We build optical benches and light automation cells. We need a motorized rotary stage: a turning table that carries a fixture while cables or a beam pass through its middle.

1. Quantity: 400 a year.
2. Carry 50 kg, centred, and turn endlessly both ways. Clear hole through the middle: at least 80 mm.
3. Flat face for round fixtures of 170 mm. At least 30 M6 holes on a 25 mm grid or its half pitch, taking screws 8 mm deep, and four M4 holes on a 120 mm circle for our adapters.
4. At most 350 x 275 mm, 70 mm high and 8 kg. Nothing may stand above the table's face, because work overhangs it.
5. Bolt to benches with M6 holes on a 25 mm grid, from above, with nothing taken off.
6. Use our stock stepper motor: 1.8° a step, 56.4 mm square, 74 mm long, 38.1 mm pilot, four holes on a 47.14 mm square, shaft ends of 8 mm (front) and 6.35 mm (rear). It gives 0.9 N m slowly and 0.35 N m at 750 rpm, and holds 1.5 N m.
7. One full step moves the table 0.015° or less. Turn against 18 N m at up to 20°/s.
8. With the power off, hold against 18 N m. An operator can still turn the empty table with 10 N at the fingers.
9. Lost motion at most 0.01°, restored after wear with hand tools and no new parts.
10. A home signal once a turn, and a scale read by eye to 5° or finer that can be zeroed anywhere.
11. A male nine-pin D-sub for our cable: hood up to 37 x 17 mm, motor on pins 2 to 5, 24 V home sensor on pins 6 to 8.
12. Dry indoor use. No opening into the running gear over 1.5 mm. Regrease without dismantling.
13. The maker is a machining shop. Its gear cutter feeds only straight across a rim, and it cannot grind threads.

The designer's answer:

**What the numbers ask for**

I size for 540 N on the table and 20 N m about its axis, a tenth over the brief. A step of 0.015° needs a reduction of at least 1.8 / 0.015 = 120. The reduction must also lock when the power is off, and leave a large hole in the middle.

**Three choices that fix the layout**

| Choice | Option | At the brief's limits | Result |
|---|---|---|---|
| Drive | Two belt stages, 11:1 each | 18 N m comes back as 18 / 121 = 0.15 N m on an unpowered motor | Needs a brake |
| | Worm, 120 teeth, module 1.5 | Step 0.015°, on the limit; lead angle 4.8° against a friction angle of 6.1° | Locks with little margin |
| | Worm, 180 teeth, module 1 | Step 0.01°, lead angle 3.2°, motor torque 0.29 N m | Chosen |
| Table bearing | Two ball bearings, 100 x 125 x 13 | 26 mm high, which lifts this stack to 75.5 mm | Too high |
| | One crossed roller bearing, 110 x 135 x 12 | Takes axial, radial and tilting load; face at 61.5 mm | Chosen |
| Mesh | Fixed centres | 0.01° leaves 0.02 mm of centre distance for all parts together | No take-up of wear |
| | Spring-loaded worm | A jam pushes it out with 1,200 x tan 20° = 440 N | Such a spring would always load the teeth |
| | Worm housing on a taper gib | Set by screws, then clamped solid | Chosen |

The motor torque assumes a friction coefficient of 0.1. That is a friction angle of 6.1° on 20° flanks and an efficiency of tan 3.2° / tan 9.3° = 34%.

**Stacking it under 70 mm**

The motor sets the worm's height. With the axis at 30 mm, the 56.4 mm body clears the bench by 1.8 mm and tops out at 58.2 mm. The motor plate reaches 58.5 mm, 3 mm under the table's face.

From the bench up come the bearing (6.5 to 18.5 mm), its outer clamp ring (to 24.5), the wheel (25 to 35), the spindle's flange (to 48.5) and the table (to 61.5). The bearing stands 0.2 mm proud of both seats, so the clamp rings squeeze the bearing and do not bottom first.

**How large the table can be**

Four base screws on a 150 mm square suit the 25 mm grid and lie 106 mm from the axis. Their 11 mm counterbores reach in to 100.6 mm. A 200 mm scale ring therefore leaves them open from above. Inside it is a 191 mm table with a 90 mm bore. The table's face stands 1 mm above the ring, so a fixture cannot rub on it.

**Worm, wheel and thrust**

The wheel is 182 mm across and 10 mm thick. Its helical teeth follow the worm's lead angle, and a stock module 1 hob cuts them straight across. At 20 N m the tooth force is 20 / 0.0901 = 222 N. On one tooth tip that gives 6 x 222 x 2.25 / (10 x 2.34²) = 55 MPa at the root.

A jammed table is harder. The motor's 1.5 N m can put about 1,200 N on the teeth if friction drops to 0.08. One tooth loaded at its pitch line then sees about 180 MPa. I choose aluminium bronze for this case, to be proved by a stall test.

The worm's thrust goes into a matched angular contact pair at the motor end. The tail bearing floats, so warming does not change the preload. The tail bearing is 21 mm outside and the thread 20 mm, so the complete worm slides in from one end.

**Setting the mesh to 0.01°**

The gib tapers 1:40 and moves 5 mm either way, which is 0.125 mm of centre distance. The teeth have 0.25 mm at tip and root, so they never bottom. As cut, the backlash is about 0.05 mm, or 0.03°. Drawing the gib 2 mm closes it by 2 / 40 x 2 tan 20° = 0.036 mm, to under 0.01°. One turn of the M4 screws changes it by 0.008°. The motor stays fixed while the housing moves, and a jaw coupling takes the offset.

**Guarding the coupling**

The coupling turns in a pocket 35 mm wide, where fingers could reach it. A milled channel closes the pocket at the top, front and floor, with slits of 0.7 mm or less. The floor is needed because a hole of the bench's grid lies right under the coupling. Drawing the gib 2 mm opens a hole of 2.5 x 4.4 mm between this floor and the gib's thin end, and drawing it fully makes that 5.5 x 4.4 mm. It faces down where the bench's grid has no hole, so the bench closes it. Two M3 screws hold this cover to the motor plate, so the housing can still move beside it and the mesh is set with the cover on. The base's corner at the cover has a radius of 1 mm. The 8 mm of the other corners would leave a 3 mm hole there.

**Hand, eye and cable**

A 27 mm knob sits on the rear shaft. I estimate 0.1 N m to turn the empty stage, which is 7 N at the rim. The scale has a tick every 2° and a long one every 10°, and two set screws free it for zeroing. A magnet under the table passes 1 mm above a Hall switch. The socket sits in a small box on the motor plate, and a 3 mm relief in the plate clears the 37 mm hood.

**Materials and making at 400 a year**

At this volume everything is cut from plate, tube and bar. A steel base would weigh 5.5 kg against 1.9 kg and break the mass limit, so the structure is aluminium.

| Piece | Material | Process | What it asks of the shape |
|---|---|---|---|
| Base | 6061-T6 | Milled, seat turned | Bearing seat and ledge in one cut |
| Spindle, table | 6061-T6 | Turned from tube, drilled | Spindle's press fits cut in one chucking; table's fixture holes blind |
| Clamp rings | 6061-T6 | Turned, countersunk | Each touches one bearing ring only |
| Scale ring | 6061-T6 | Turned, anodised, then ticks milled | Ticks run out at the lower edge |
| Worm housing | 6061-T6 | Milled and bored | Both bearing seats from one end |
| Motor plate, connector box, coupling cover | 6061-T6 | Milled | Inside corners larger than the cutter |
| Knob | 6061-T6 | Turned, flutes milled | Flutes open at both ends |
| Worm wheel | Bronze CuAl10 | Turned, hobbed | Free run-out on both sides |
| Worm | 42CrMo4 | Turned, nitrided, journals ground, flanks polished | Shaft beside the thread thinner than its root |
| Mesh gib | C45 | Milled, blackened | Slots pass screws and dowels |
| Bearing nut | 11SMnPb30 | Turned, blackened | Nose smaller than the thread's root |

**Bought parts**

These are the motor, main bearing, matched 71901 pair, 6801 tail bearing, jaw coupling, worm nut, Hall switch, magnet, D-sub with jack posts, grommet, grease nipple, dowels and screws.

**Order of assembly**

1. Put the main bearing in the base and screw down the outer clamp ring.
2. Press and screw the wheel to the spindle. Press the spindle into the supported inner ring and clamp it from below.
3. Fit the home switch, the table with its magnet, and the scale ring.
4. Build the worm with its bearings and nut, slide it into the housing, tighten the bearing nut and clamp on one coupling hub.
5. Place the gib, press in the dowels, grease the teeth and screw on the housing loosely. Fit the gib's two screws and the grease nipple, set the mesh just free through a whole turn, then tighten the housing's screws.
6. Press in the plate's dowels and tape down the switch lead. Then fit the motor plate with its box, the spider, the motor with the other hub, the coupling cover and the knob.
7. Solder the socket outside the box and push it home.

**Check against the brief**

| Need | Verdict |
|---|---|
| 1. 400 a year | Not shown yet. No dies or moulds needed, but machine hours not costed; they must be worked out against the shop's capacity |
| 2. 50 kg, endless, 80 mm hole | Bore met, 90 mm; travel met, no stops. Load to be tested: the spindle's shoulder sees only 0.5 MPa, but the bearing needs a proof load |
| 3. Fixtures | Met: 190 mm flat, 36 M6 holes threaded 9 mm deep, four M4 on 120 mm |
| 4. Size, mass, overhang | Met: 313 x 227.5 x 61.5 mm, or 314 mm long with the gib fully drawn. About 7.2 kg (base 1.9, spindle and table 1.5, motor 1.05, wheel 1.0, main bearing 0.4, rest 1.35). Table face highest |
| 5. Bench screws from above | Met, 0.6 mm outside the scale ring |
| 6. Stock motor | Met: 38.1 mm pilot in a 38.2 mm bore, four M4 screws on the 47.14 mm square, coupling and knob bored for the 8 and 6.35 mm shaft ends |
| 7. Step, torque, speed | Step met, 0.01°. Torque at speed to be tested: 0.29 N m, plus up to the 0.1 N m that the empty stage takes, makes 0.39 N m. The motor gives 0.35 N m at 750 rpm and somewhat more at the 600 rpm needed. I need its figure there from the buyer; below 0.39 N m, the buyer must allow a stronger motor or a lower speed |
| 8. Hold, hand turning | Both to be tested. Lead angle 3.2° against friction angle 6.1°, but vibration lowers friction |
| 9. Lost motion | Take-up met. 0.01° to be tested at the loosest point of a turn, because wheel run-out adds to it, and so would any slip of the housing within its 0.04 mm of dowel play. Wheel, spindle and bearing must together run true to 0.02 mm, and the housing screws' torque must be worked out to stop the slip |
| 10. Home, scale | Home met, one pulse a turn. Scale open: it has 2° ticks and can be turned to any angle, but figures and a zero mark are not in the model yet and must be engraved |
| 11. Socket | Met, 0.5 mm beside the largest hood; motor on pins 2 to 5, home sensor on 6 to 8 |
| 12. Openings, grease | Gear room met, gaps of 1.0 mm or less; worm shaft met, 1.5 mm narrowing to 0.5 mm inside. Coupling met on the bench, slits of 0.7 mm or less round its cover; the bench closes the hole that the drawn gib leaves underneath. Grease met, nipple in the right side. Dry indoor use met: anodised aluminium, blackened steel, greased gear |
| 13. Shop limits | Met: no throat, no ground thread |

**Weak spots still open**

- Without a throat, each new tooth touches on a small spot, with an estimated peak of 730 MPa if one tooth takes the whole 20 N m. It widens as the gear runs in, so the mesh is set again afterwards. The pressure that then remains must be worked out against the bronze's limit.
- A stall would dent new flanks. The driver's current should be no higher than the load needs, but full load at 20°/s needs nearly all of it. The buyer must say whether the driver can cut out on a stall.
- There is no table clamp, so the gear alone holds the angle. If it creeps in the holding test, a clamp or a motor brake must be added, one that the operator can release by hand to turn the table.

design.py (build123d, millimetres) builds the pieces and their assembly, and ends with product, the parts list, where each made piece names the folder of its shop programs. Its other words: bodies: what moves as one, the first standing still; joins: how the copies of a body hold; joints: a tree, each at 0 in the pose drawn; after: joints that move first; couples: gears, screws, belts and cables; order: each copy with the way it comes from, and how far; show: about six seconds of the product at work; stands: false if it is held, hung or bolted down; mounted: what a wall, door or bench holds; along: threaded on before the wire is fixed; carries: the load of its use; yearly: how many are made in a year; spec: the ratings, loads, sizes and flows of such a product; harnesses: wires and cables with their ends, holds and runs, cut to length. Part 1 of 2:

FILE: design.py
"""Motorized worm gear rotary stage: 200 mm table, 90 mm bore, 180:1."""

from math import acos, asin, atan, cos, degrees, pi, radians, sin, tan

from build123d import *


# Metric screws: pitch, clearance hole, head diameter, counterbore, hexagon key
PITCH = {2: 0.4, 3: 0.5, 4: 0.7, 6: 1.0}
CLEAR = {2: 2.4, 3: 3.4, 4: 4.5, 6: 6.6}
HEAD = {2: 3.8, 3: 5.5, 4: 7, 6: 10}
CBORE = {3: 6, 4: 8, 6: 11}
KEY = {2: 1.5, 3: 2.5, 4: 3, 6: 5}
SUNK = 2.24  # countersunk head, in thread diameters (ISO 10642)
POINT = 140  # carbide drills
EDGE, BREAK = 0.5, 0.3  # chamfers, and edges that are only broken
SLIP = 0.04  # play of spigots, on the diameter
LIFT = 0.3  # housing and motor plate clear the bench, so that only the base bears on it

# Worm gear
MODULE, TEETH, PRESSURE, CENTRES = 1, 180, 20, 99  # normal module, so that a stock hob cuts the wheel
WORM_PD, WORM_LEN, GROOVE_ROOT = 18, 32, 0.67
WHEEL_H, WHEEL_BORE, ROOT_R = 10, 124, 0.3
BACKLASH = 0.04  # as hobbed; 2 mm of the gib close it to 0.01, or 0.006 degrees at the table
WHEEL_SEAT = WHEEL_BORE + 0.02  # m5, so that the teeth run true
HELIX = degrees(asin(MODULE / WORM_PD))  # the worm's lead angle
LEAD = pi * MODULE / cos(radians(HELIX))
WHEEL_PD, FLANK = TEETH * LEAD / pi, tan(radians(PRESSURE))
SHIFT = (CENTRES - (WHEEL_PD + WORM_PD) / 2) / MODULE
WHEEL_OD, WHEEL_ROOT = (WHEEL_PD + 2 * MODULE * (SHIFT + h) for h in (1, -1.25))
WORM_OD, WORM_ROOT = WORM_PD + 2 * MODULE, WORM_PD - 2.5 * MODULE
WORM_Y, WORM_Z = -CENTRES, 30
WHEEL_Z = WORM_Z - WHEEL_H / 2

# Crossed roller bearing 110 x 135 x 12 and its clamp rings
MAIN_ID, MAIN_SPLIT, MAIN_OD, MAIN_H, MAIN_Z = 110, 122.5, 135, 12, 6.5
INNER_SHOULDER, OUTER_SHOULDER = 117, 128
MAIN_JOURNAL, MAIN_SEAT = MAIN_ID + 0.01, MAIN_OD + 0.03  # k5, H7
NIP = 0.2  # the bearing stands proud of its seats by more than its width varies, so that the rings squeeze it
OUTER_OD, OUTER_H, OUTER_PCD = 158, 6, 145
INNER_OD, INNER_H, INNER_PCD, INNER_RELIEF = 126, 6, 102, 0.5
CLAMP_SCREWS, CLAMP_TAP = 12, 11

# Base
BASE_X, BASE_BACK, BASE_FRONT, BASE_H, BASE_R = 99, 99, -110, 48, 8
NOTCH_X, NOTCH_Y = 64.6, -83
MOUNT_SQUARE = 150  # M6 on a 25 mm breadboard grid
MOUNT_FLOOR = 20
GEAR_ROOM, ROOM_Z = 185, MAIN_Z + MAIN_H - NIP
M6_TAP = 13
NIPPLE_AT = (BASE_X, 0, WORM_Z)  # greases the teeth as they pass

# Table, spindle and scale ring
BORE, TABLE_D, TABLE_Z, TABLE_H, TABLE_TURN = 90, 191, BASE_H + 0.5, 13, -3
LEDGE_D, LEDGE_H, SPIGOT_D, SPIGOT_H = 195, 2, 100, 2
GRID, SMALL_PCD = 12.5, 120  # 36 x M6 and 4 x M4 for fixtures
FIXTURE_TAP, SMALL_TAP = 9, 8
QUADRANT = [(2, 4), (3, 4), (4, 4), (3, 3), (4, 3), (4, 2), (6, -2), (6, 0), (6, 2)]
BOLT_PCD, BOLT_ANGLES, BOLT_SINK = 140, (60, 120, 240, 300), 5
FLANGE_D, WHEEL_SCREWS = 156, 6
SPINDLE_Z, FLANGE_Z = MAIN_Z + NIP, WHEEL_Z + WHEEL_H
RING_D, RING_H, RING_EDGE, RING_PLAY = 200, TABLE_H - 1, 1.5, 0.2
TICKS, LONG_EVERY, TICK_SHORT, TICK_LONG, TICK_D, TICK_DEPTH = 180, 5, 3, 4.5, 1, 0.2
RING_SCREW_Z, RING_SCREW_ANGLES = 7.5, (10, 100)

# Worm housing: a clamped pair of 71901 takes the thrust at the motor end, a 6801 floats at the other
HOUSING_X, HOUSING_FRONT, HOUSING_R, SEAM = 64, -114, 3, 0.3
HOUSING_BACK = NOTCH_Y - SEAM
SIDE_X, SIDE_Z, SIDE_SINK = 53, 12, 7
DOWEL_X, DOWEL_D, DOWEL_LEN, DOWEL_IN, DOWEL_HOLE, DOWEL_GRIP, DOWEL_PLAY = 30, 4, 24, 8, 9.5, 0.02, 0.04
GUIDE_HOLE = DOWEL_LEN - DOWEL_IN + 1
WINDOW_W, WINDOW_H, WINDOW_R, WINDOW_DEPTH = 80, 14, 4.5, 9
BRG_ID, BRG_SPLIT, BRG_OD, BRG_W = 12, 18, 24, 6
TAIL_SPLIT, TAIL_OD, TAIL_W, FAR_X = 14.95, 21, 5, 44
BRG_JOURNAL, BRG_SEAT, TAIL_SEAT, LEAD_IN = BRG_ID + 0.01, BRG_OD + 0.02, TAIL_OD + 0.02, 0.3  # k5, H7
NUT_D, NUT_PITCH, NUT_OUT = 26, 1, 1.5
NUT_LEN, NUT_THREAD, NUT_TAP, NUT_NOSE, NUT_HOLE = 11, 7, 8, 23.6, 11
NUT_RECESS, NUT_RELIEF, PIN_D, PIN_PCD, PIN_DEPTH = 20.5, 6.5, 3, 19, 3
MOUTH_D, MOUTH_DEPTH = NUT_D - NUT_PITCH, NUT_TAP + 2 * NUT_PITCH
PAIR_X = -HOUSING_X - NUT_OUT + NUT_LEN
NEAR_X = PAIR_X + 2 * BRG_W  # the shoulder of worm and housing
LOCK_D, LOCK_PITCH, LOCK_H, LOCK_AF, RELIEF_D, RELIEF_W = 10, 1, 5, 16, 8.6, 2  # the worm's nut
COLLAR_D, SHAFT_D, SHAFT_STEP, JOURNAL_X = 14, 8, -62, PAIR_X + 1

# Taper gib between base and housing: a turn of its screws changes the backlash by 0.008 degrees
GIB_T, GIB_TAPER, GIB_H, GIB_END, GIB_TRAVEL, GIB_TAP = 6, 40, 18, 78, 5, 15
GIB_ROOF, GIB_POCKET_W, GIB_Y = SIDE_Z + GIB_H / 2 + 0.5, 9, NOTCH_Y - 4
DRAW_Z, PUSH_Z, PUSH_LEN = SIDE_Z - 4.5, SIDE_Z + 4.5, 20

# Motor (NEMA 23), its plate, coupling and knob
MOTOR_W, MOTOR_HOLES, PILOT_D, PILOT_H = 56.4, 47.14, 38.1, 1.6
EAR_T, FRONT_CAP, STACK, REAR_CAP, MOTOR_FLAT = 5, 9, 54, 11, 32
FRONT_SHAFT, REAR_SHAFT, REAR_D, REAR_FLAT = 21, 19, 6.35, 0.5
OUTLET_W, OUTLET_H, OUTLET_BORE, OUTLET_AT = 20, 11, 5.4, (35.5, 6.5)
MOTOR_LEN = FRONT_CAP + STACK + REAR_CAP
PLATE_T, PLATE_W, PLATE_END, PLATE_R, PLATE_NOSE_R = 10, 57, -35, 3.5, 5.5
PLATE_SCREWS = [(-45, 41), (-60, 41)]
PLATE_DOWELS, PLATE_DOWEL_LEN, PLATE_DOWEL_HOLE, PLATE_DOWEL_PLAY = [(-69, 32), (-41, 4.5)], 12, 7.5, 0.02  # they put the motor on the worm's axis
MOTOR_X = -BASE_X - PLATE_T
COUPLING_X, COUPLING_D, HUB_LEN, JAW_GAP, JAW_ANGLE, COUPLING_TURN = -85.5, 25, 11.5, 11, 58, 20
SPIDER_T, SPIDER_CORE, SPIDER_HOLE, CLAMP_R, CLAMP_SEAT = 10.4, 13, 9, 8.5, 3
WORM_END = COUPLING_X + JAW_GAP / 2
KNOB_D, KNOB_GRIP, NECK_D, NECK_LEN, KNOB_GAP, KNOB_EDGE = 27, 14, 16, 10, 4, 1
FLUTES, FLUTE_D, FLUTE_DEPTH = 12, 6, 1
KNOB_BORE_DEPTH = 17

# Coupling cover: its top also closes the plate's pilot bore, and its floor passes under the gib
COVER_T, COVER_FLOOR, COVER_GAP, COVER_TOP, COVER_R, COVER_TAP = 3, 2, 0.5, 50, 4, 6.5
COVER_LEN = BASE_X - HOUSING_X - COVER_GAP
COVER_SCREWS = [(-122, WORM_Z - 12), (-122, WORM_Z + 12)]

# Connector box and nine-pin D-sub (shell size E)
BOX_LEN, BOX_W, BOX_H, BOX_R, BOX_Y, BOX_Z = 32, 19.5, 24.5, 2, -50, 1.5
DSUB_X, DSUB_Z, DSUB_POSTS, DSUB_FLANGE = 16, 18, 25, 0.8
PLUG_H, PLUG_DEPTH, PLUG_R = 19, 3, 3.5  # relief in the plate for a hood up to 37 wide
BOX_WALL, BOX_SKIN, ROOM_H, ROOM_R = 4, 2, 16.5, 4.2  # the room takes the slack of the leads
CUTOUT_W, CUTOUT_H, CUTOUT_R, CUTOUT_DEPTH = 19.6, 11, 3.2, 8
BOX_SCREWS, BOX_TAP, BOX_SINK = [(BOX_Y - 4.5, BOX_Z + 3), (BOX_Y - 15, BOX_Z + 3)], 7.5, 0.3
ROOM_W = BOX_W - BOX_WALL - BOX_SKIN
LEAD_Y, LEAD_Z = BOX_Y - BOX_WALL - ROOM_W / 2, BOX_Z + BOX_H - BOX_SKIN - ROOM_H / 2
GROMMET_D, GROMMET_BORE = 7, 3.8  # it grips the sleeved motor lead
CHANNEL_W, CHANNEL_DEPTH, CHANNEL_Z, PASS_LEN = 5, 4, 21, 12

# Home switch and its magnet
SWITCH_Y, SWITCH_W, SWITCH_Z, SWITCH_OUT = -3, 5, BASE_H - 5.5, 3
SWITCH_SCREW_X, SWITCH_T, SWITCH_TAP, SLOT_W = -96, 2.5, 6.5, 5.2
MAGNET_R, MAGNET_D, MAGNET_H, MAGNET_HOLE = 88, 4, 2, 4.1

UP = (Align.CENTER, Align.CENTER, Align.MIN)
DOWN = (Align.CENTER, Align.CENTER, Align.MAX)


def polar(r, angle):
    return r * cos(radians(angle)), r * sin(radians(angle))


def circle_of(pcd, count, start=0):
    return [polar(pcd / 2, start + 360 * k / count) for k in range(count)]


def square_of(side):
    return [(x * side / 2, y * side / 2) for x, y in ((1, 1), (-1, 1), (-1, -1), (1, -1))]


FIXTURE_HOLES = [(GRID * x, GRID * y) for i, j in QUADRANT for x, y in ((i, j), (-j, i), (-i, -j), (j, -i))]
TABLE_BOLTS = [polar(BOLT_PCD / 2, a) for a in BOLT_ANGLES]
WHEEL_BOLTS = circle_of(BOLT_PCD, WHEEL_SCREWS, 30)
OUTER_BOLTS, INNER_BOLTS = (circle_of(pcd, CLAMP_SCREWS, 180 / CLAMP_SCREWS) for pcd in (OUTER_PCD, INNER_PCD))
SMALL_HOLES, PIN_HOLES, MOUNT_HOLES = circle_of(SMALL_PCD, 4), circle_of(PIN_PCD, 2), square_of(MOUNT_SQUARE)
MOTOR_BOLTS = [(WORM_Y + y, WORM_Z + z) for y, z in square_of(MOTOR_HOLES)]


def facing(at, way):
    """A place whose z axis points along way."""
    return Plane(at, z_dir=way).location


def turned(profile):
    """A solid of revolution about z, from (diameter, z) corners."""
    with BuildPart() as part:
        with BuildSketch(Plane.XZ):
            Polygon(*[(d / 2, z) for d, z in profile], align=None)
        revolve(axis=Axis.Z)
    return part.part


def tube(outside, inside, height):
    return turned([(inside, 0), (outside, 0), (outside, height), (inside, height)])


def eased(d, height, edge):
    """The wall of a bore or rim with both edges chamfered; edge is negative on a rim."""
    return [(d + 2 * edge, 0), (d, abs(edge)), (d, height - abs(edge)), (d + 2 * edge, height)]


def drilled(d, depth):
    """A drilled hole with its point, below z = 0."""
    return turned([(0, 0), (d, 0), (d, -depth), (0, -depth - d / 2 / tan(radians(POINT / 2)))])


def pilot_depth(m, depth):
    return depth + 2 * PITCH[m]


def tapped(m, depth):
    """A blind tapped hole with its pilot, below z = 0."""
    return drilled(m - PITCH[m], pilot_depth(m, depth)) + tube(m, 0, -depth)


# ---- Made pieces

BASE_OUTLINE = [(-BASE_X, BASE_BACK, BASE_R), (BASE_X, BASE_BACK, BASE_R), (BASE_X, BASE_FRONT, BASE_R),
                (NOTCH_X, BASE_FRONT, 0), (NOTCH_X, NOTCH_Y, 0), (-BASE_X, NOTCH_Y, 1)]  # the last corner meets the coupling cover
INDEX_Y = BASE_BACK + TICK_D / 2 - TICK_DEPTH
GIB_STOP = GIB_END + GIB_TRAVEL


def outline(corners):
    """A face from (x, y, radius) corners."""
    with BuildSketch(mode=Mode.PRIVATE) as shape:
        Polygon(*[(x, y) for x, y, _ in reversed(corners)], align=None)
        for x, y, r in corners:
            if r:
                fillet(shape.vertices().sort_by_distance((x, y, 0))[0], r)
    return shape.sketch


def make_base():
    with BuildPart() as base:
        extrude(outline(BASE_OUTLINE), BASE_H, dir=(0, 0, 1))
        chamfer(base.edges().group_by(Axis.Z)[-1], EDGE)
        for d, floor in ((GEAR_ROOM, ROOM_Z), (MAIN_SEAT, MAIN_Z), (OUTER_SHOULDER, 0)):
            with Locations((0, 0, floor)):
                Cylinder(d / 2, BASE_H, align=UP, mode=Mode.SUBTRACT)
        with Locations(Pos(Z=BASE_H)), Locations(MOUNT_HOLES):
            CounterBoreHole(CLEAR[6] / 2, CBORE[6] / 2, BASE_H - MOUNT_FLOOR)
        with Locations(Pos(Z=ROOM_Z)), Locations(OUTER_BOLTS):
            add(tapped(4, CLAMP_TAP), mode=Mode.SUBTRACT)
        with Locations([facing((s * SIDE_X, NOTCH_Y, SIDE_Z), (0, -1, 0)) for s in (-1, 1)],
                       [facing((-BASE_X, y, z), (-1, 0, 0)) for y, z in PLATE_SCREWS]):
            add(tapped(6, M6_TAP), mode=Mode.SUBTRACT)
        with Locations([facing((s * DOWEL_X, NOTCH_Y, SIDE_Z), (0, -1, 0)) for s in (-1, 1)]):
            add(drilled(DOWEL_D - DOWEL_GRIP, DOWEL_HOLE), mode=Mode.SUBTRACT)
        with Locations([facing((-BASE_X, y, z), (-1, 0, 0)) for y, z in PLATE_DOWELS]):
            add(drilled(DOWEL_D - DOWEL_GRIP, PLATE_DOWEL_HOLE), mode=Mode.SUBTRACT)
        with BuildSketch(), Locations(((NOTCH_X + GIB_STOP) / 2, GIB_Y)):  # room for the gib's thick end
            SlotCenterToCenter(GIB_STOP - NOTCH_X, GIB_POCKET_W)
        extrude(amount=GIB_ROOF, mode=Mode.SUBTRACT)
        with Locations(facing((BASE_X, GIB_Y, DRAW_Z), (1, 0, 0))):
            CounterBoreHole(CLEAR[4] / 2, CBORE[4] / 2, BOLT_SINK, BASE_X - GIB_STOP)
        for at, m in (((BASE_X, GIB_Y, PUSH_Z), 4), (NIPPLE_AT, 6)):
            with Locations(facing(at, (1, 0, 0))):
                Cylinder(m / 2, BASE_X - GIB_STOP, align=DOWN, mode=Mode.SUBTRACT)
        with Locations((SWITCH_SCREW_X, SWITCH_Y, SWITCH_Z)):  # seat of the home switch
            Box(12, SLOT_W, BASE_H, align=UP, mode=Mode.SUBTRACT)
            add(tapped(2, SWITCH_TAP), mode=Mode.SUBTRACT)
        with Locations((0, INDEX_Y, BASE_H)):  # index line
            Cylinder(TICK_D / 2, TICK_LONG, align=DOWN, mode=Mode.SUBTRACT)
    return base.part


def make_outer_clamp_ring():
    with BuildPart() as ring:
        add(tube(OUTER_OD, OUTER_SHOULDER, OUTER_H))
        with Locations(Pos(Z=OUTER_H)), Locations(OUTER_BOLTS):
            CounterSinkHole(CLEAR[4] / 2, SUNK * 4 / 2, counter_sink_angle=90)
    return ring.part


INNER_RIM = [(INNER_SHOULDER, 0), (INNER_SHOULDER, INNER_RELIEF), (INNER_OD, INNER_RELIEF), (INNER_OD, INNER_H)]


def make_inner_clamp_ring():
    """Its rim closes the base from below; z = 0 bears on the bearing."""
    with BuildPart() as ring:
        add(turned([(BORE, 0), *INNER_RIM, (BORE, INNER_H)]))
        with Locations(Pos(Z=INNER_H)), Locations(INNER_BOLTS):
            CounterSinkHole(CLEAR[4] / 2, SUNK * 4 / 2, counter_sink_angle=90)
    return ring.part


SPINDLE_H = TABLE_Z - SPINDLE_Z
SPINDLE_STEPS = [(MAIN_ID - 2 * EDGE, 0), (MAIN_JOURNAL, EDGE), (MAIN_JOURNAL, MAIN_H - NIP), (INNER_SHOULDER, MAIN_H - NIP),
                 (INNER_SHOULDER, WHEEL_Z - SPINDLE_Z), (WHEEL_SEAT - 2 * EDGE, WHEEL_Z - SPINDLE_Z), (WHEEL_SEAT, WHEEL_Z - SPINDLE_Z + EDGE),
                 (WHEEL_SEAT, FLANGE_Z - SPINDLE_Z), (FLANGE_D, FLANGE_Z - SPINDLE_Z), (FLANGE_D, SPINDLE_H)]
RECESS_H = SPIGOT_H + 0.2
SPINDLE_RECESS = [(SPIGOT_D + 2 * EDGE, SPINDLE_H), (SPIGOT_D, SPINDLE_H - EDGE), (SPIGOT_D, SPINDLE_H - RECESS_H), (BORE, SPINDLE_H - RECESS_H)]


def make_spindle():
    with BuildPart() as spindle:
        add(turned([(BORE, 0), *SPINDLE_STEPS, *SPINDLE_RECESS]))
        with Locations(Pos(Z=SPINDLE_H)):
            with Locations(TABLE_BOLTS):
                Hole(4 / 2)
            with Locations(WHEEL_BOLTS):
                CounterBoreHole(CLEAR[4] / 2, CBORE[4] / 2, BOLT_SINK)
        with Locations(Rot(X=180)), Locations(INNER_BOLTS):
            add(tapped(4, CLAMP_TAP), mode=Mode.SUBTRACT)
    return spindle.part


def gap_flank(r, side):
    """The point at radius r on one involute flank of a tooth gap."""
    pitch_angle = atan(FLANK / cos(radians(HELIX)))
    angle = acos(WHEEL_PD / 2 * cos(pitch_angle) / r)
    half_gap = (pi / 2 - 2 * SHIFT * FLANK) / TEETH + BACKLASH / WHEEL_PD
    return polar(r, side * degrees(half_gap + tan(angle) - angle - tan(pitch_angle) + pitch_angle))


def make_worm_wheel():
    """Right-handed helical teeth at the worm's lead angle; running in beds them to the worm."""
    # The teeth are hobbed straight across the rim instead of sunk into a throat
    with BuildSketch() as section:
        with BuildLine():
            left, right = ([gap_flank(d / 2, side) for d in (WHEEL_ROOT, WHEEL_PD, WHEEL_OD + MODULE)] for side in (-1, 1))
            for flank in (left, right):
                ThreePointArc(*flank)
            for end in (0, -1):
                Line(left[end], right[end])
        make_face()
        fillet(section.vertices().group_by(Axis.X)[0], ROOT_R)
    twist = degrees(WHEEL_H * tan(radians(HELIX)) / (WHEEL_PD / 2))
    with BuildPart() as gap:
        loft([Pos(Z=k * WHEEL_H) * Rot(Z=(k - 0.5) * twist) * section.face() for k in (-0.1, 1.1)])
    with BuildPart() as wheel:
        add(turned([(WHEEL_OD, 0), (WHEEL_OD, WHEEL_H), *reversed(eased(WHEEL_BORE, WHEEL_H, EDGE))]))
        with PolarLocations(0, TEETH, 180 / TEETH):
            add(gap.part, mode=Mode.SUBTRACT)
        with Locations(WHEEL_BOLTS):
            Hole(4 / 2)
    return wheel.part


TABLE_SPIGOT = [(SPIGOT_D - SLIP - 2 * EDGE, -SPIGOT_H), (SPIGOT_D - SLIP, EDGE - SPIGOT_H), (SPIGOT_D - SLIP, 0)]
TABLE_RIM = [(LEDGE_D, 0), (LEDGE_D, LEDGE_H), (TABLE_D, LEDGE_H), (TABLE_D, TABLE_H - EDGE), (TABLE_D - 2 * EDGE, TABLE_H)]
TABLE_MOUTH = [(BORE + 2 * EDGE, TABLE_H), (BORE, TABLE_H - EDGE), (BORE, -SPIGOT_H)]


def make_table():
    with BuildPart() as table:
        add(turned([*TABLE_SPIGOT, *TABLE_RIM, *TABLE_MOUTH]))
        with Locations(Pos(Z=TABLE_H)):
            with Locations(FIXTURE_HOLES):
                add(tapped(6, FIXTURE_TAP), mode=Mode.SUBTRACT)
            with Locations(SMALL_HOLES):
                add(tapped(4, SMALL_TAP), mode=Mode.SUBTRACT)
            with Locations(TABLE_BOLTS):
                CounterBoreHole(CLEAR[4] / 2, CBORE[4] / 2, BOLT_SINK)
        with Locations((MAGNET_R, 0)):
            Cylinder(MAGNET_HOLE / 2, MAGNET_H, align=UP, mode=Mode.SUBTRACT)
    return table.part


RING_BORE, RING_RECESS = TABLE_D + RING_PLAY, LEDGE_D + 2 * RING_PLAY
RING_INSIDE = [(RING_RECESS, 0), (RING_RECESS, LEDGE_H), (RING_BORE + 2 * EDGE, LEDGE_H), (RING_BORE, LEDGE_H + EDGE)]
RING_MOUTH = [(RING_BORE + 2 * BREAK, RING_H), (RING_BORE, RING_H - BREAK)]
RING_CROWN = [(RING_D - 2 * RING_EDGE, RING_H), (RING_D, RING_H - RING_EDGE)]
RING_FOOT = [(RING_D - 2 * BREAK, 0), (RING_D, BREAK)]
TICK_R = RING_D / 2 + TICK_D / 2 - TICK_DEPTH


def on_rim(d, angle, z):
    return facing((*polar(d / 2, angle), z), (*polar(1, angle), 0))


def make_scale_ring():
    with BuildPart() as ring:
        add(turned([*RING_INSIDE, *reversed(RING_MOUTH), *RING_CROWN, *reversed(RING_FOOT)]))
        # A tick every 2 degrees, a long one every 10; they run out at the lower edge
        for count, length in ((TICKS, TICK_SHORT), (TICKS // LONG_EVERY, TICK_LONG)):
            with PolarLocations(TICK_R, count):
                Cylinder(TICK_D / 2, length, align=UP, mode=Mode.SUBTRACT)
        with Locations([on_rim(RING_D, a, RING_SCREW_Z) for a in RING_SCREW_ANGLES]):
            Hole(3 / 2, 10)
    return ring.part


def gib_thickness(x):
    return GIB_T + x / GIB_TAPER


def wedge(start, end):
    """The gib's outline from x = start to end; y = 0 lies on the base."""
    return [(start, 0, 0), (end, 0, 0), (end, -gib_thickness(end), 0), (start, -gib_thickness(start), 0)]


MOUTH_X = MOUTH_DEPTH - HOUSING_X
WORM_BORE = [(NUT_D, -HOUSING_X), (NUT_D, NUT_TAP - HOUSING_X), (MOUTH_D, NUT_TAP - HOUSING_X), (MOUTH_D, MOUTH_X),
             (BRG_SEAT, MOUTH_X + (MOUTH_D - BRG_SEAT) / 2), (BRG_SEAT, NEAR_X), (TAIL_SEAT + 2 * LEAD_IN, NEAR_X),
             (TAIL_SEAT, NEAR_X + LEAD_IN), (TAIL_SEAT, HOUSING_X)]


def make_worm_housing():
    """The origin is the middle of the worm."""
    front, back = HOUSING_FRONT - WORM_Y, HOUSING_BACK - WORM_Y
    with BuildPart() as housing:
        with Locations((0, (front + back) / 2, LIFT - WORM_Z)):
            Box(2 * HOUSING_X, back - front, BASE_H - LIFT, align=UP)
        chamfer(housing.faces().sort_by(Axis.Y)[0].edges(), 2 * EDGE)
        with BuildSketch(Plane.YZ):
            add(outline([(front, LIFT - WORM_Z, 0), (front, BASE_H - WORM_Z, HOUSING_R), (back, BASE_H - WORM_Z, 0), (back, LIFT - WORM_Z, 0)]))
        extrude(amount=HOUSING_X, both=True, mode=Mode.INTERSECT)
        add(turned([(0, -HOUSING_X), *WORM_BORE, (0, HOUSING_X)]), rotation=(0, 90, 0), mode=Mode.SUBTRACT)
        with BuildSketch(Plane.XZ.offset(-back)):
            RectangleRounded(WINDOW_W, WINDOW_H, WINDOW_R)
        extrude(amount=WINDOW_DEPTH, mode=Mode.SUBTRACT)
        seat = outline(wedge(-HOUSING_X, HOUSING_X)).moved(Pos(0, NOTCH_Y - WORM_Y, -WORM_Z))
        extrude(seat, GIB_ROOF, dir=(0, 0, 1), mode=Mode.SUBTRACT)
        for s in (-1, 1):
            with Locations(facing((s * SIDE_X, front, SIDE_Z - WORM_Z), (0, -1, 0))):
                CounterBoreHole(CLEAR[6] / 2, CBORE[6] / 2, SIDE_SINK)
            with Locations(facing((s * DOWEL_X, back, SIDE_Z - WORM_Z), (0, 1, 0))):
                add(drilled(DOWEL_D + DOWEL_PLAY, GUIDE_HOLE), mode=Mode.SUBTRACT)
    return housing.part


GIB_SLOTS = [(s * x, w) for s in (-1, 1) for x, w in ((SIDE_X, CLEAR[6]), (DOWEL_X, CLEAR[4]))]


def make_mesh_gib():
    """Drawn toward its thick end, it lets the worm into the wheel; the housing's screws then clamp it."""
    with BuildPart() as gib:
        extrude(outline(wedge(-HOUSING_X, GIB_END)), GIB_H / 2, both=True)
        with BuildSketch(Plane.XZ):
            for x, w in GIB_SLOTS:
                with Locations((x, 0)):
                    SlotCenterToCenter(2 * GIB_TRAVEL, w)
        extrude(amount=gib_thickness(GIB_END), mode=Mode.SUBTRACT)
        with Locations(facing((GIB_END, GIB_Y - NOTCH_Y, DRAW_Z - SIDE_Z), (1, 0, 0))):
            add(tapped(4, GIB_TAP), mode=Mode.SUBTRACT)
    return gib.part


WORM_RAMP = (WORM_OD - COLLAR_D) / 2
WORM_NEAR = [(SHAFT_D - 2 * EDGE, WORM_END), (SHAFT_D, WORM_END + EDGE), (SHAFT_D, SHAFT_STEP), (RELIEF_D, SHAFT_STEP),
             (LOCK_D, SHAFT_STEP + (LOCK_D - RELIEF_D) / 2), (LOCK_D, JOURNAL_X), (BRG_ID - EDGE, JOURNAL_X), (BRG_JOURNAL, JOURNAL_X + EDGE),
             (BRG_JOURNAL, NEAR_X), (COLLAR_D, NEAR_X), (COLLAR_D, -WORM_LEN / 2 - WORM_RAMP), (WORM_OD, -WORM_LEN / 2)]
WORM_FAR = [(WORM_OD, WORM_LEN / 2), (COLLAR_D, WORM_LEN / 2 + WORM_RAMP), (COLLAR_D, FAR_X), (BRG_JOURNAL, FAR_X),
            (BRG_JOURNAL, FAR_X + TAIL_W), (BRG_ID - 2 * EDGE, FAR_X + TAIL_W + EDGE)]
WORM_TURNS = 7  # of the groove, each side of the middle


def make_worm():
    """One start, right-handed, along z; the origin is the middle of the thread."""
    # The flanks are finish-cut, nitrided and polished instead of thread-ground
    deep = WORM_RAMP
    wide = GROOVE_ROOT / 2 + deep * tan(radians(PRESSURE))
    with BuildPart() as groove:
        with BuildSketch(Plane.XZ), Locations((WORM_ROOT / 2, 0)):
            Polygon((0, -GROOVE_ROOT / 2), (deep, -wide), (deep, wide), (0, GROOVE_ROOT / 2), align=None)
        sweep(path=Edge.make_helix(LEAD, LEAD, WORM_PD / 2), is_frenet=True)
    with BuildPart() as worm:
        add(turned([(0, WORM_END), *WORM_NEAR, *WORM_FAR, (0, WORM_FAR[-1][1])]))
        with Locations(Pos(Z=JOURNAL_X)):
            add(tube(BRG_ID, RELIEF_D, -RELIEF_W), mode=Mode.SUBTRACT)
        for k in range(-WORM_TURNS, WORM_TURNS):
            add(groove.part.moved(Pos(Z=k * LEAD)), mode=Mode.SUBTRACT)
    return worm.part


NUT_RIM = [(NUT_D - 2 * NUT_PITCH, 0), (NUT_D, NUT_PITCH), (NUT_D, NUT_THREAD), (NUT_NOSE, NUT_THREAD + (NUT_D - NUT_NOSE) / 2), (NUT_NOSE, NUT_LEN)]


def make_bearing_nut():
    """Tightened home with a pin spanner, its nose clamps the pair's outer rings; the pair is sold with its preload."""
    with BuildPart() as nut:
        add(turned([(NUT_HOLE, 0), *NUT_RIM, (NUT_RECESS, NUT_LEN), (NUT_RECESS, NUT_LEN - NUT_RELIEF), (NUT_HOLE, NUT_LEN - NUT_RELIEF)]))
        with Locations(Rot(X=180)), Locations(PIN_HOLES):
            add(drilled(PIN_D, PIN_DEPTH), mode=Mode.SUBTRACT)
    return nut.part


PLATE_TOP = WORM_Z + PLATE_W / 2  # 3 under the table's face, so that work may overhang
PLATE_OUTLINE = [(WORM_Y - PLATE_W / 2, LIFT, PLATE_NOSE_R), (WORM_Y - PLATE_W / 2, PLATE_TOP, PLATE_NOSE_R), (WORM_Y + PLATE_W / 2, PLATE_TOP, PLATE_R),
                 (WORM_Y + PLATE_W / 2, BASE_H, PLATE_R), (PLATE_END, BASE_H, 1), (PLATE_END, LIFT, 1)]
PILOT_BORE = PILOT_D + 0.1  # clears a pilot that is sold to 0.05


def make_motor_plate():
    """NEMA 23 mount. Drawn flat: z = 0 takes the motor, the top face lies on the base."""
    with BuildPart() as plate:
        extrude(outline(PLATE_OUTLINE), PLATE_T, dir=(0, 0, 1))
        with Locations(Pos(Z=PLATE_T)):
            for d, places in ((PILOT_BORE, [(WORM_Y, WORM_Z)]), (4, MOTOR_BOLTS), (CLEAR[6], PLATE_SCREWS)):
                with Locations(places):
                    Hole(d / 2)
            with Locations(BOX_SCREWS):
                CounterSinkHole(CLEAR[3] / 2, SUNK * 3 / 2 + BOX_SINK, counter_sink_angle=90)
            with Locations(PLATE_DOWELS):
                add(drilled(DOWEL_D + PLATE_DOWEL_PLAY, PLATE_DOWEL_HOLE), mode=Mode.SUBTRACT)
            with Locations(COVER_SCREWS):
                add(tapped(3, COVER_TAP), mode=Mode.SUBTRACT)
        with BuildSketch(), Locations((PLATE_END, DSUB_Z)):
            RectangleRounded(2 * (PLATE_END - BOX_Y), PLUG_H, PLUG_R)
        extrude(amount=PLUG_DEPTH, mode=Mode.SUBTRACT)
        for end, depth in ((PLATE_END + CHANNEL_W, CHANNEL_DEPTH), (LEAD_Y + PASS_LEN / 2, PLATE_T)):  # way for the switch lead
            start = LEAD_Y - PASS_LEN / 2
            with BuildSketch(Plane.XY.offset(PLATE_T)), Locations(((start + end) / 2, CHANNEL_Z)):
                SlotOverall(end - start, CHANNEL_W)
            extrude(amount=-depth, mode=Mode.SUBTRACT)
    return plate.part


COVER_END, COVER_FACE, COVER_BACK = WORM_Y - PLATE_W / 2, HOUSING_FRONT + 2 * EDGE, NOTCH_Y - COVER_GAP
COVER_OUTLINE = [(COVER_END, LIFT, PLATE_NOSE_R), (COVER_END, COVER_TOP, PLATE_NOSE_R), (COVER_BACK, COVER_TOP, 0), (COVER_BACK, COVER_TOP - COVER_T, 0),
                 (COVER_FACE, COVER_TOP - COVER_T, COVER_R), (COVER_FACE, LIFT + COVER_FLOOR, COVER_R), (COVER_BACK, LIFT + COVER_FLOOR, 0), (COVER_BACK, LIFT, 0)]


def make_coupling_cover():
    """A channel, open toward the base. z = 0 lies on the motor plate; x and y as on the plate."""
    front = COVER_FACE - COVER_T
    with BuildPart() as cover:
        extrude(outline(COVER_OUTLINE), COVER_LEN, dir=(0, 0, 1))
        # In front of the channel only a flange for the screws is left
        spare = outline([(COVER_END - 1, 0, 0), (COVER_END - 1, COVER_TOP + 1, 0), (front + 2, COVER_TOP + 1, 0), (front, COVER_TOP - 1, 0), (front, 0, 0)])
        extrude(spare.moved(Pos(Z=COVER_T)), COVER_LEN, dir=(0, 0, 1), mode=Mode.SUBTRACT)
        with Locations(COVER_SCREWS):
            Hole(CLEAR[3] / 2)
    return cover.part


BOX_OUTLINE = [(BOX_Y - BOX_W, 0, 0), (BOX_Y, 0, 0), (BOX_Y, -BOX_LEN, BOX_R), (BOX_Y - BOX_W, -BOX_LEN, BOX_R)]


def make_connector_box():
    """A cup whose mouth, at z = 0, the motor plate closes; x and y as on the plate."""
    with BuildPart() as box:
        with BuildSketch(Plane.XZ.offset(-BOX_Z)):
            add(outline(BOX_OUTLINE))
        extrude(amount=BOX_H, dir=(0, 1, 0))
        with BuildSketch(), Locations((LEAD_Y, LEAD_Z)):
            RectangleRounded(ROOM_W, ROOM_H, ROOM_R)
        extrude(amount=BOX_SKIN - BOX_LEN, mode=Mode.SUBTRACT)
        with Locations((LEAD_Y, LEAD_Z)):
            Hole(GROMMET_D / 2)
        with Locations(BOX_SCREWS):
            add(tapped(3, BOX_TAP), mode=Mode.SUBTRACT)
        face = Plane((BOX_Y, DSUB_Z, -DSUB_X), x_dir=(0, 0, 1), z_dir=(1, 0, 0))
        with BuildSketch(face):
            RectangleRounded(CUTOUT_W, CUTOUT_H, CUTOUT_R)
            with GridLocations(DSUB_POSTS, 0, 2, 1):
                Circle(3 / 2)
        extrude(amount=-CUTOUT_DEPTH, mode=Mode.SUBTRACT)
    return box.part


KNOB_LEN = NECK_LEN + KNOB_GRIP
KNOB_RIM = [(NECK_D - 2 * EDGE, 0), (NECK_D, EDGE), (NECK_D, NECK_LEN - KNOB_EDGE), (NECK_D + 2 * KNOB_EDGE, NECK_LEN), (KNOB_D - 2 * KNOB_EDGE, NECK_LEN),
            (KNOB_D, NECK_LEN + KNOB_EDGE), (KNOB_D, KNOB_LEN - KNOB_EDGE), (KNOB_D - 2 * KNOB_EDGE, KNOB_LEN)]
FLUTE_R = KNOB_D / 2 + FLUTE_D / 2 - FLUTE_DEPTH
KNOB_BORE = REAR_D + SLIP


def make_knob():
    with BuildPart() as knob:
        add(turned([(0, 0), *KNOB_RIM, (0, KNOB_LEN)]))
        with PolarLocations(FLUTE_R, FLUTES):
            Hole(FLUTE_D / 2)
        add(drilled(KNOB_BORE, KNOB_BORE_DEPTH), rotation=(180, 0, 0), mode=Mode.SUBTRACT)
        with Locations(on_rim(NECK_D, 0, NECK_LEN / 2)):
            Hole(4 / 2, NECK_D / 2)
    return knob.part


# ---- Bought parts: rolling elements, rotor and windings are left out


def with_socket(profile, key, top, depth):
    with BuildPart() as screw:
        add(turned(profile))
        with BuildSketch(Plane.XY.offset(top)):
            RegularPolygon(key / 2, 6, major_radius=False)
        extrude(amount=-depth, mode=Mode.SUBTRACT)
    return screw.part


def tip(m, length):
    return [(0, -length), (0.8 * m, -length), (m, 0.1 * m - length)]


def make_cap_screw(m, length):
    return with_socket([*tip(m, length), (m, 0), (HEAD[m], 0), (HEAD[m], 0.9 * m), (HEAD[m] - 0.2 * m, m), (0, m)], KEY[m], m, 0.55 * m)


def make_countersunk_screw(m, length):
    return with_socket([*tip(m, length), (m, (1 - SUNK) * m / 2), (SUNK * m, 0), (0, 0)], KEY[m] - 0.5, 0, 0.45 * m)


def make_set_screw(m, length):
    return with_socket([*tip(m, length), (m, 0), (0, 0)], m / 2, 0, m / 2)


def make_lock_nut():
    with BuildPart() as nut:
        with BuildSketch():
            RegularPolygon(LOCK_AF / 2, 6, major_radius=False)
        extrude(amount=LOCK_H)
        add(turned([(LOCK_D, 0), *eased(LOCK_AF + 2.6, LOCK_H, -1.3), (LOCK_D, LOCK_H)]), mode=Mode.INTERSECT)
    return nut.part


def make_grease_nipple():
    """Funnel type; its ball and spring are left out"""
    with BuildPart() as nipple:
        with BuildSketch():
            RegularPolygon(7 / 2, 6, major_radius=False)
        extrude(amount=3)
        Cylinder(6 / 2, 5, align=DOWN)
        with Locations(Pos(Z=3)):
            CounterSinkHole(1, 2.5, counter_sink_angle=120)
    return nipple.part


def make_bearing_ring(seat, split, width, edge):
    back = split + (0.05 if seat > split else -0.05)
    return turned([*eased(seat, width, edge), (back, width), (back, 0)])


def motor_section():
    """The square of the laminations, stepped and hollowed at the corners for the screws."""
    with BuildSketch(mode=Mode.PRIVATE) as section:
        Rectangle(MOTOR_W, MOTOR_FLAT)
        Rectangle(MOTOR_FLAT, MOTOR_W)
        Rectangle(MOTOR_W - 2, MOTOR_W - 2)
        with GridLocations(MOTOR_W, MOTOR_W, 2, 2):
            RectangleRounded(18, 18, 4.4, mode=Mode.SUBTRACT)
        fillet(section.vertices().filter_by(lambda v: max(abs(v.X), abs(v.Y)) > MOTOR_W / 2 - 0.1), 0.8)
        Circle(SHAFT_D / 2 + 0.05, mode=Mode.SUBTRACT)
    return section.sketch


def make_motor_front():
    with BuildPart() as cap:
        with BuildSketch():
            RectangleRounded(MOTOR_W, MOTOR_W, 4)
            with Locations(square_of(MOTOR_HOLES)):
                Circle(5 / 2, mode=Mode.SUBTRACT)
        extrude(amount=-EAR_T)
        extrude(motor_section(), -FRONT_CAP)
        Cylinder(PILOT_D / 2, PILOT_H, align=UP)
        Hole(SHAFT_D / 2 + 0.05)
    return cap.part


def make_motor_stator():
    with BuildPart() as stator:
        extrude(motor_section(), -STACK)
    return stator.part


def make_motor_rear():
    with BuildPart() as cap:
        extrude(motor_section(), -REAR_CAP)
        with Locations((MOTOR_W / 2, 0, -REAR_CAP / 2)):  # outlet of the leads
            Box(OUTLET_H, OUTLET_W, REAR_CAP, align=(Align.MIN, Align.CENTER, Align.CENTER))
        with Locations(OUTLET_AT):
            Hole(OUTLET_BORE / 2, REAR_CAP - 1)
    return cap.part


def make_motor_shaft():
    end = -MOTOR_LEN - REAR_SHAFT
    with BuildPart() as shaft:
        add(turned([(0, end), (REAR_D, end), (REAR_D, -MOTOR_LEN), (SHAFT_D, -MOTOR_LEN), (SHAFT_D, FRONT_SHAFT), (0, FRONT_SHAFT)]))
        with Locations((0, REAR_FLAT - REAR_D / 2, end)):  # flat for the knob's screw
            Box(REAR_D, REAR_D, REAR_SHAFT - KNOB_GAP, align=(Align.CENTER, Align.MAX, Align.MIN), mode=Mode.SUBTRACT)
    return shaft.part


def jaws(*angles):
    """The section of coupling jaws at these angles."""
    with BuildSketch(mode=Mode.PRIVATE) as section:
        for a in angles:
            Polygon((0, 0), polar(COUPLING_D, a - JAW_ANGLE / 2), polar(COUPLING_D, a + JAW_ANGLE / 2), align=None)
        Circle(COUPLING_D / 2, mode=Mode.INTERSECT)
        Circle(SPIDER_CORE / 2, mode=Mode.SUBTRACT)
    return section.sketch


CLAMP_AT = facing((CLAMP_SEAT, CLAMP_R, (JAW_GAP + HUB_LEN) / 2), (1, 0, 0))


def make_coupling_hub():
    """The origin is the middle of the coupling."""
    with BuildPart() as hub:
        with Locations(Pos(Z=JAW_GAP / 2)):
            add(tube(COUPLING_D, SHAFT_D, HUB_LEN))
            Box(0.6, COUPLING_D, HUB_LEN, align=(Align.CENTER, Align.MIN, Align.MIN), mode=Mode.SUBTRACT)
        extrude(jaws(0, 180).moved(Pos(Z=JAW_GAP / 2)), -(JAW_GAP + SPIDER_T) / 2)
        with Locations(CLAMP_AT):
            Cylinder(CBORE[3] / 2, COUPLING_D, align=UP, mode=Mode.SUBTRACT)
            Hole(CLEAR[3] / 2, CLAMP_SEAT)
            Hole(3 / 2)
    return hub.part


def make_coupling_spider():
    with BuildPart() as spider:
        with BuildSketch():
            Circle(COUPLING_D / 2)
            Circle(SPIDER_HOLE / 2, mode=Mode.SUBTRACT)
            add(jaws(0, 90, 180, 270), mode=Mode.SUBTRACT)
        extrude(amount=SPIDER_T / 2, both=True)
    return spider.part


CUPS = {str(k + 1): ((k - 2) * 2.77, 1.42) for k in range(5)} | {str(k + 6): ((k - 1.5) * 2.77, -1.42) for k in range(4)}
CUP_END = 7


def make_dsub():
    """Nine pins with solder cups; z = 0 is the back of its flange."""
    with BuildPart() as dsub:
        with BuildSketch():
            RectangleRounded(30.8, 12.5, 1)
            with GridLocations(DSUB_POSTS, 0, 2, 1):
                Circle(3.1 / 2, mode=Mode.SUBTRACT)
        extrude(amount=DSUB_FLANGE)
        with BuildSketch(Plane.XY.offset(DSUB_FLANGE)) as shell:
            Trapezoid(18.7, 9.2, 80, rotation=180)
            fillet(shell.vertices(), 2.5)
            offset(amount=-0.4, mode=Mode.SUBTRACT)
        extrude(amount=6)
        with BuildSketch():
            RectangleRounded(19.3, 10.7, 3.1)
        extrude(amount=-BOX_WALL)
        with Locations(Pos(Z=-CUP_END)), Locations(list(CUPS.values())):
            Cylinder(0.5, CUP_END + 6, align=UP)
    return dsub.part


def make_jack_post():
    with BuildPart() as post:
        with BuildSketch():
            RegularPolygon(4.75 / 2, 6, major_radius=False, rotation=30)
            Circle(2.8 / 2, mode=Mode.SUBTRACT)
        extrude(amount=4.8)
        Cylinder(3 / 2, 5, align=DOWN)
    return post.part


def make_grommet():
    lip = GROMMET_D + 2
    return turned([(GROMMET_BORE, -1), (lip, -1), (lip, 0), (GROMMET_D, 0), (GROMMET_D, BOX_SKIN), (lip, BOX_SKIN), (lip, BOX_SKIN + 1), (GROMMET_BORE, BOX_SKIN + 1)])


def make_home_switch():
    """The origin is under its screw; the Hall chip lies in the raised inner end."""
    outer, chip, top = -BASE_X - SWITCH_OUT - SWITCH_SCREW_X, -MAGNET_R - SWITCH_SCREW_X, TABLE_Z - 1 - SWITCH_Z
    with BuildPart() as switch:
        with BuildSketch(Plane.XZ):
            Polygon((outer, 0), (chip + 3, 0), (chip + 3, top), (2.5, top), (2.5, SWITCH_T), (-2.5, SWITCH_T), (-2.5, top), (outer + 1.5, top), (outer, top - 1.5), align=None)
        extrude(amount=SWITCH_W / 2, both=True)
        Hole(CLEAR[2] / 2)
    return switch.part


if __name__ == "__main__":
    rotor = Rot(Z=TABLE_TURN)
    table = rotor * Pos(Z=TABLE_Z)
    ring = Pos(Z=TABLE_Z)
    under = rotor * Pos(Z=MAIN_Z) * Rot(X=180)
    plate = Plane.YZ.offset(MOTOR_X).location  # its x, y and z lie along the product's y, z and x
    dsub = Plane((MOTOR_X - DSUB_X, BOX_Y, DSUB_Z), x_dir=(-1, 0, 0), z_dir=(0, 1, 0)).location
    switch = Pos(SWITCH_SCREW_X, SWITCH_Y, SWITCH_Z)

    def on_worm(x):
        return Plane((x, WORM_Y, WORM_Z), x_dir=(0, 1, 0), z_dir=(1, 0, 0)).location

    coupling = on_worm(COUPLING_X) * Rot(Z=COUPLING_TURN)
    hubs = [coupling, coupling * Rot(Z=90) * Rot(Y=180)]
    knob = on_worm(MOTOR_X - MOTOR_LEN - KNOB_GAP) * Rot(Z=-90) * Rot(X=180)
    races = [on_worm(NEAR_X - BRG_W), on_worm(PAIR_X)]
    sunk4, cap4 = make_countersunk_screw(4, 16), make_cap_screw(4, 16)
    assembly = Compound(children=[
        Location() * make_base(),  # Base-1
        Pos(Z=MAIN_Z) * make_bearing_ring(MAIN_OD, MAIN_SPLIT, MAIN_H, -0.6),  # Main bearing outer-1
        Pos(Z=MAIN_Z) * make_bearing_ring(MAIN_ID, MAIN_SPLIT, MAIN_H, 0.6),  # Main bearing inner-1
        Pos(Z=MAIN_Z + MAIN_H) * make_outer_clamp_ring(),  # Outer clamp ring-1
        *[Pos(*p, MAIN_Z + MAIN_H + OUTER_H) * sunk4 for p in OUTER_BOLTS],  # Outer ring screw
        rotor * Pos(Z=SPINDLE_Z) * make_spindle(),  # Spindle-1
        rotor * Pos(Z=WHEEL_Z) * make_worm_wheel(),  # Worm wheel-1
        *[table * Pos(*p, -BOLT_SINK) * cap4 for p in WHEEL_BOLTS],  # Wheel screw
        under * make_inner_clamp_ring(),  # Inner clamp ring-1
        *[under * Pos(*p, INNER_H) * sunk4 for p in INNER_BOLTS],  # Inner ring screw
        table * make_table(),  # Table-1
        *[table * Pos(*p, TABLE_H - BOLT_SINK) * cap4 for p in TABLE_BOLTS],  # Table screw
        table * Pos(X=MAGNET_R) * tube(MAGNET_D, 0, MAGNET_H),  # Magnet-1
        ring * make_scale_ring(),  # Scale ring-1
        *[ring * on_rim(TABLE_D + 2 * 4, a, RING_SCREW_Z) * make_set_screw(3, 4) for a in RING_SCREW_ANGLES],  # Scale screw
        switch * make_home_switch(),  # Home switch-1
        switch * Pos(Z=SWITCH_T) * make_cap_screw(2, 8),  # Switch screw-1
        *[facing((s * DOWEL_X, NOTCH_Y + DOWEL_IN, SIDE_Z), (0, -1, 0)) * tube(DOWEL_D, 0, DOWEL_LEN) for s in (-1, 1)],  # Dowel
        Pos(0, NOTCH_Y, SIDE_Z) * make_mesh_gib(),  # Mesh gib-1
        facing((BASE_X - BOLT_SINK, GIB_Y, DRAW_Z), (1, 0, 0)) * make_cap_screw(4, 25),  # Draw screw-1
        facing((GIB_END + PUSH_LEN, GIB_Y, PUSH_Z), (1, 0, 0)) * make_set_screw(4, PUSH_LEN),  # Push screw-1
        facing(NIPPLE_AT, (1, 0, 0)) * make_grease_nipple(),  # Grease nipple-1
        Pos(0, WORM_Y, WORM_Z) * make_worm_housing(),  # Worm housing-1
        *[facing((s * SIDE_X, HOUSING_FRONT + SIDE_SINK, SIDE_Z), (0, -1, 0)) * make_cap_screw(6, 35) for s in (-1, 1)],  # Housing screw
        on_worm(0) * Rot(Z=180) * make_worm(),  # Worm-1
        *[at * make_bearing_ring(BRG_ID, BRG_SPLIT, BRG_W, 0.3) for at in races],  # Worm bearing inner
        *[at * make_bearing_ring(BRG_OD, BRG_SPLIT, BRG_W, -0.3) for at in races],  # Worm bearing outer
        on_worm(FAR_X) * make_bearing_ring(BRG_ID, TAIL_SPLIT, TAIL_W, 0.3),  # Tail bearing inner-1
        on_worm(FAR_X) * make_bearing_ring(TAIL_OD, TAIL_SPLIT, TAIL_W, -0.3),  # Tail bearing outer-1
        on_worm(PAIR_X - LOCK_H) * make_lock_nut(),  # Worm nut-1
        on_worm(PAIR_X - NUT_LEN) * make_bearing_nut(),  # Bearing nut-1
        *[at * make_coupling_hub() for at in hubs],  # Coupling hub
        *[at * CLAMP_AT * make_cap_screw(3, 10) for at in hubs],  # Hub screw
        coupling * make_coupling_spider(),  # Coupling spider-1
        *[plate * Pos(*p, PLATE_T - PLATE_DOWEL_LEN / 2) * tube(DOWEL_D, 0, PLATE_DOWEL_LEN) for p in PLATE_DOWELS],  # Plate dowel
        plate * make_motor_plate(),  # Motor plate-1
        plate * Pos(Z=PLATE_T) * make_coupling_cover(),  # Coupling cover-1
        *[plate * Pos(*p, PLATE_T + COVER_T) * make_cap_screw(3, 8) for p in COVER_SCREWS],  # Cover screw
        *[plate * Pos(*p) * Rot(X=180) * make_cap_screw(6, 20) for p in PLATE_SCREWS],  # Plate screw
        on_worm(MOTOR_X) * make_motor_front(),  # Motor front cap-1
        on_worm(MOTOR_X - FRONT_CAP) * make_motor_stator(),  # Motor stator-1
        on_worm(MOTOR_X - FRONT_CAP - STACK) * make_motor_rear(),  # Motor rear cap-1
        on_worm(MOTOR_X) * make_motor_shaft(),  # Motor shaft-1
        *[plate * Pos(*p, -EAR_T) * Rot(X=180) * make_cap_screw(4, 12) for p in MOTOR_BOLTS],  # Motor screw
        knob * make_knob(),  # Knob-1
        knob * on_rim(REAR_D - 2 * REAR_FLAT + 2 * 5, 0, NECK_LEN / 2) * make_set_screw(4, 5),  # Knob screw-1
        plate * make_connector_box(),  # Connector box-1
        *[plate * Pos(*p, PLATE_T - BOX_SINK) * make_countersunk_screw(3, 16) for p in BOX_SCREWS],  # Box screw
        plate * Pos(LEAD_Y, LEAD_Z, -BOX_LEN) * make_grommet(),  # Grommet-1
        dsub * make_dsub(),  # Socket-1
        *[dsub * Pos(s * DSUB_POSTS / 2, 0, DSUB_FLANGE) * make_jack_post() for s in (-1, 1)],  # Jack post
    ])


def made(folder, material="aluminium 6061-T6", finish="#232527 anodised", **more):
    return {"folder": folder, "material": material, "finish": finish, **more}


def bought(name, finish="blackened steel", **more):
    return {"bought": name, "finish": finish, **more}


def thread(male, d, pitch, start, end):
    return {"male": male, "d": d, "pitch": pitch, "from": start, "to": end}


def copies(name, count):
    return [f"{name}-{k + 1}" for k in range(count)]


def put(names, way, travel):
    return {"put": [names] if isinstance(names, str) else names, "from": way, "travel": travel}


def outlet(y, z):
    return [MOTOR_X - MOTOR_LEN + 1, WORM_Y + OUTLET_AT[0] + y, WORM_Z + OUTLET_AT[1] + z]


def cup(pin):
    return [MOTOR_X - DSUB_X - CUPS[pin][0], BOX_Y - CUP_END, DSUB_Z + CUPS[pin][1]]


TOP, BELOW, LEFT, RIGHT, FRONT, BACK = [0, 0, 1], [0, 0, -1], [-1, 0, 0], [1, 0, 0], [0, -1, 0], [0, 1, 0]
MAIN = "crossed roller bearing 110 x 135 x 12, sealed"
ANGULAR = "angular contact ball bearing 71901, 12 x 24 x 6, sealed, matched pair, light preload"
MOTOR = "stepper motor NEMA 23, two shaft ends, 1.8 deg, 1.5 N m, 2.8 A, 24 V 45 W"
COUPLING = "jaw coupling 25 x 34, clamp hubs, bores 8, 5 N m"
HUB_WAY = polar(1, COUPLING_TURN)

product = {
    "name": "Motorized worm gear rotary stage",
    "yearly": 400,
    "pieces": {
        "Base": made("base"),
        "Outer clamp ring": made("outer_clamp_ring"),
        "Inner clamp ring": made("inner_clamp_ring"),
        "Spindle": made("spindle"),
        "Worm wheel": made("worm_wheel", "bronze CuAl10", "bronze"),  # aluminium bronze, so that a tooth bears the stalled motor
        "Table": made("table"),
        "Scale ring": made("scale_ring"),
        "Worm housing": made("worm_housing", threads=[thread(False, NUT_D, NUT_PITCH, [-HOUSING_X, 0, 0], [NUT_TAP - HOUSING_X, 0, 0])]),
        "Mesh gib": made("mesh_gib", "steel C45", "blackened steel"),
        "Worm": made("worm", "alloy steel 42CrMo4", "steel"),
        "Bearing nut": made("bearing_nut", "free-cutting steel 11SMnPb30", "blackened steel", threads=[thread(True, NUT_D, NUT_PITCH, [0, 0, 0], [0, 0, NUT_THREAD])]),
        "Motor plate": made("motor_plate"),
        "Coupling cover": made("coupling_cover"),
        "Connector box": made("connector_box"),
        "Knob": made("knob"),
        "Main bearing outer": bought(MAIN, "steel", material="bearing steel 100Cr6", grams=220),
        "Main bearing inner": bought(MAIN, "steel", material="bearing steel 100Cr6", grams=180),
        "Worm bearing outer": bought(ANGULAR, "steel", material="bearing steel 100Cr6", grams=7),
        "Worm bearing inner": bought(ANGULAR, "steel", material="bearing steel 100Cr6", grams=4),
        "Tail bearing outer": bought("BEARING 6801", "steel"),
        "Tail bearing inner": bought("BEARING 6801", "steel"),
        "Worm nut": bought("ISO4035 M10x1"),
        "Grease nipple": bought("grease nipple DIN 3405 M6", "zinc steel", material="free-cutting steel 11SMnPb30", grams=2, threads=[thread(True, 6, PITCH[6], [0, 0, 0], [0, 0, -5])]),
        "Motor front cap": bought(MOTOR, "aluminium", material="aluminium A380", grams=70),
        "Motor stator": bought(MOTOR, "black paint", material="electrical steel M400-50A", grams=860),  # with the mass of rotor and windings
        "Motor rear cap": bought(MOTOR, "aluminium", material="aluminium A380", grams=80),
        "Motor shaft": bought(MOTOR, "steel", material="steel C45", grams=42),
        "Coupling hub": bought(COUPLING, "aluminium", material="aluminium 7075-T6", grams=16,
                               threads=[thread(False, 3, PITCH[3], [-0.3, CLAMP_R, CLAMP_AT.position.Z], [-9, CLAMP_R, CLAMP_AT.position.Z])]),
        "Coupling spider": bought(COUPLING, "#c0302a plastic", material="rubber PU", grams=3),
        "Socket": bought("D-sub 9 male, solder cups, 5 A", "zinc steel", material="steel DC01", grams=6),  # shell, insulator and pins as one
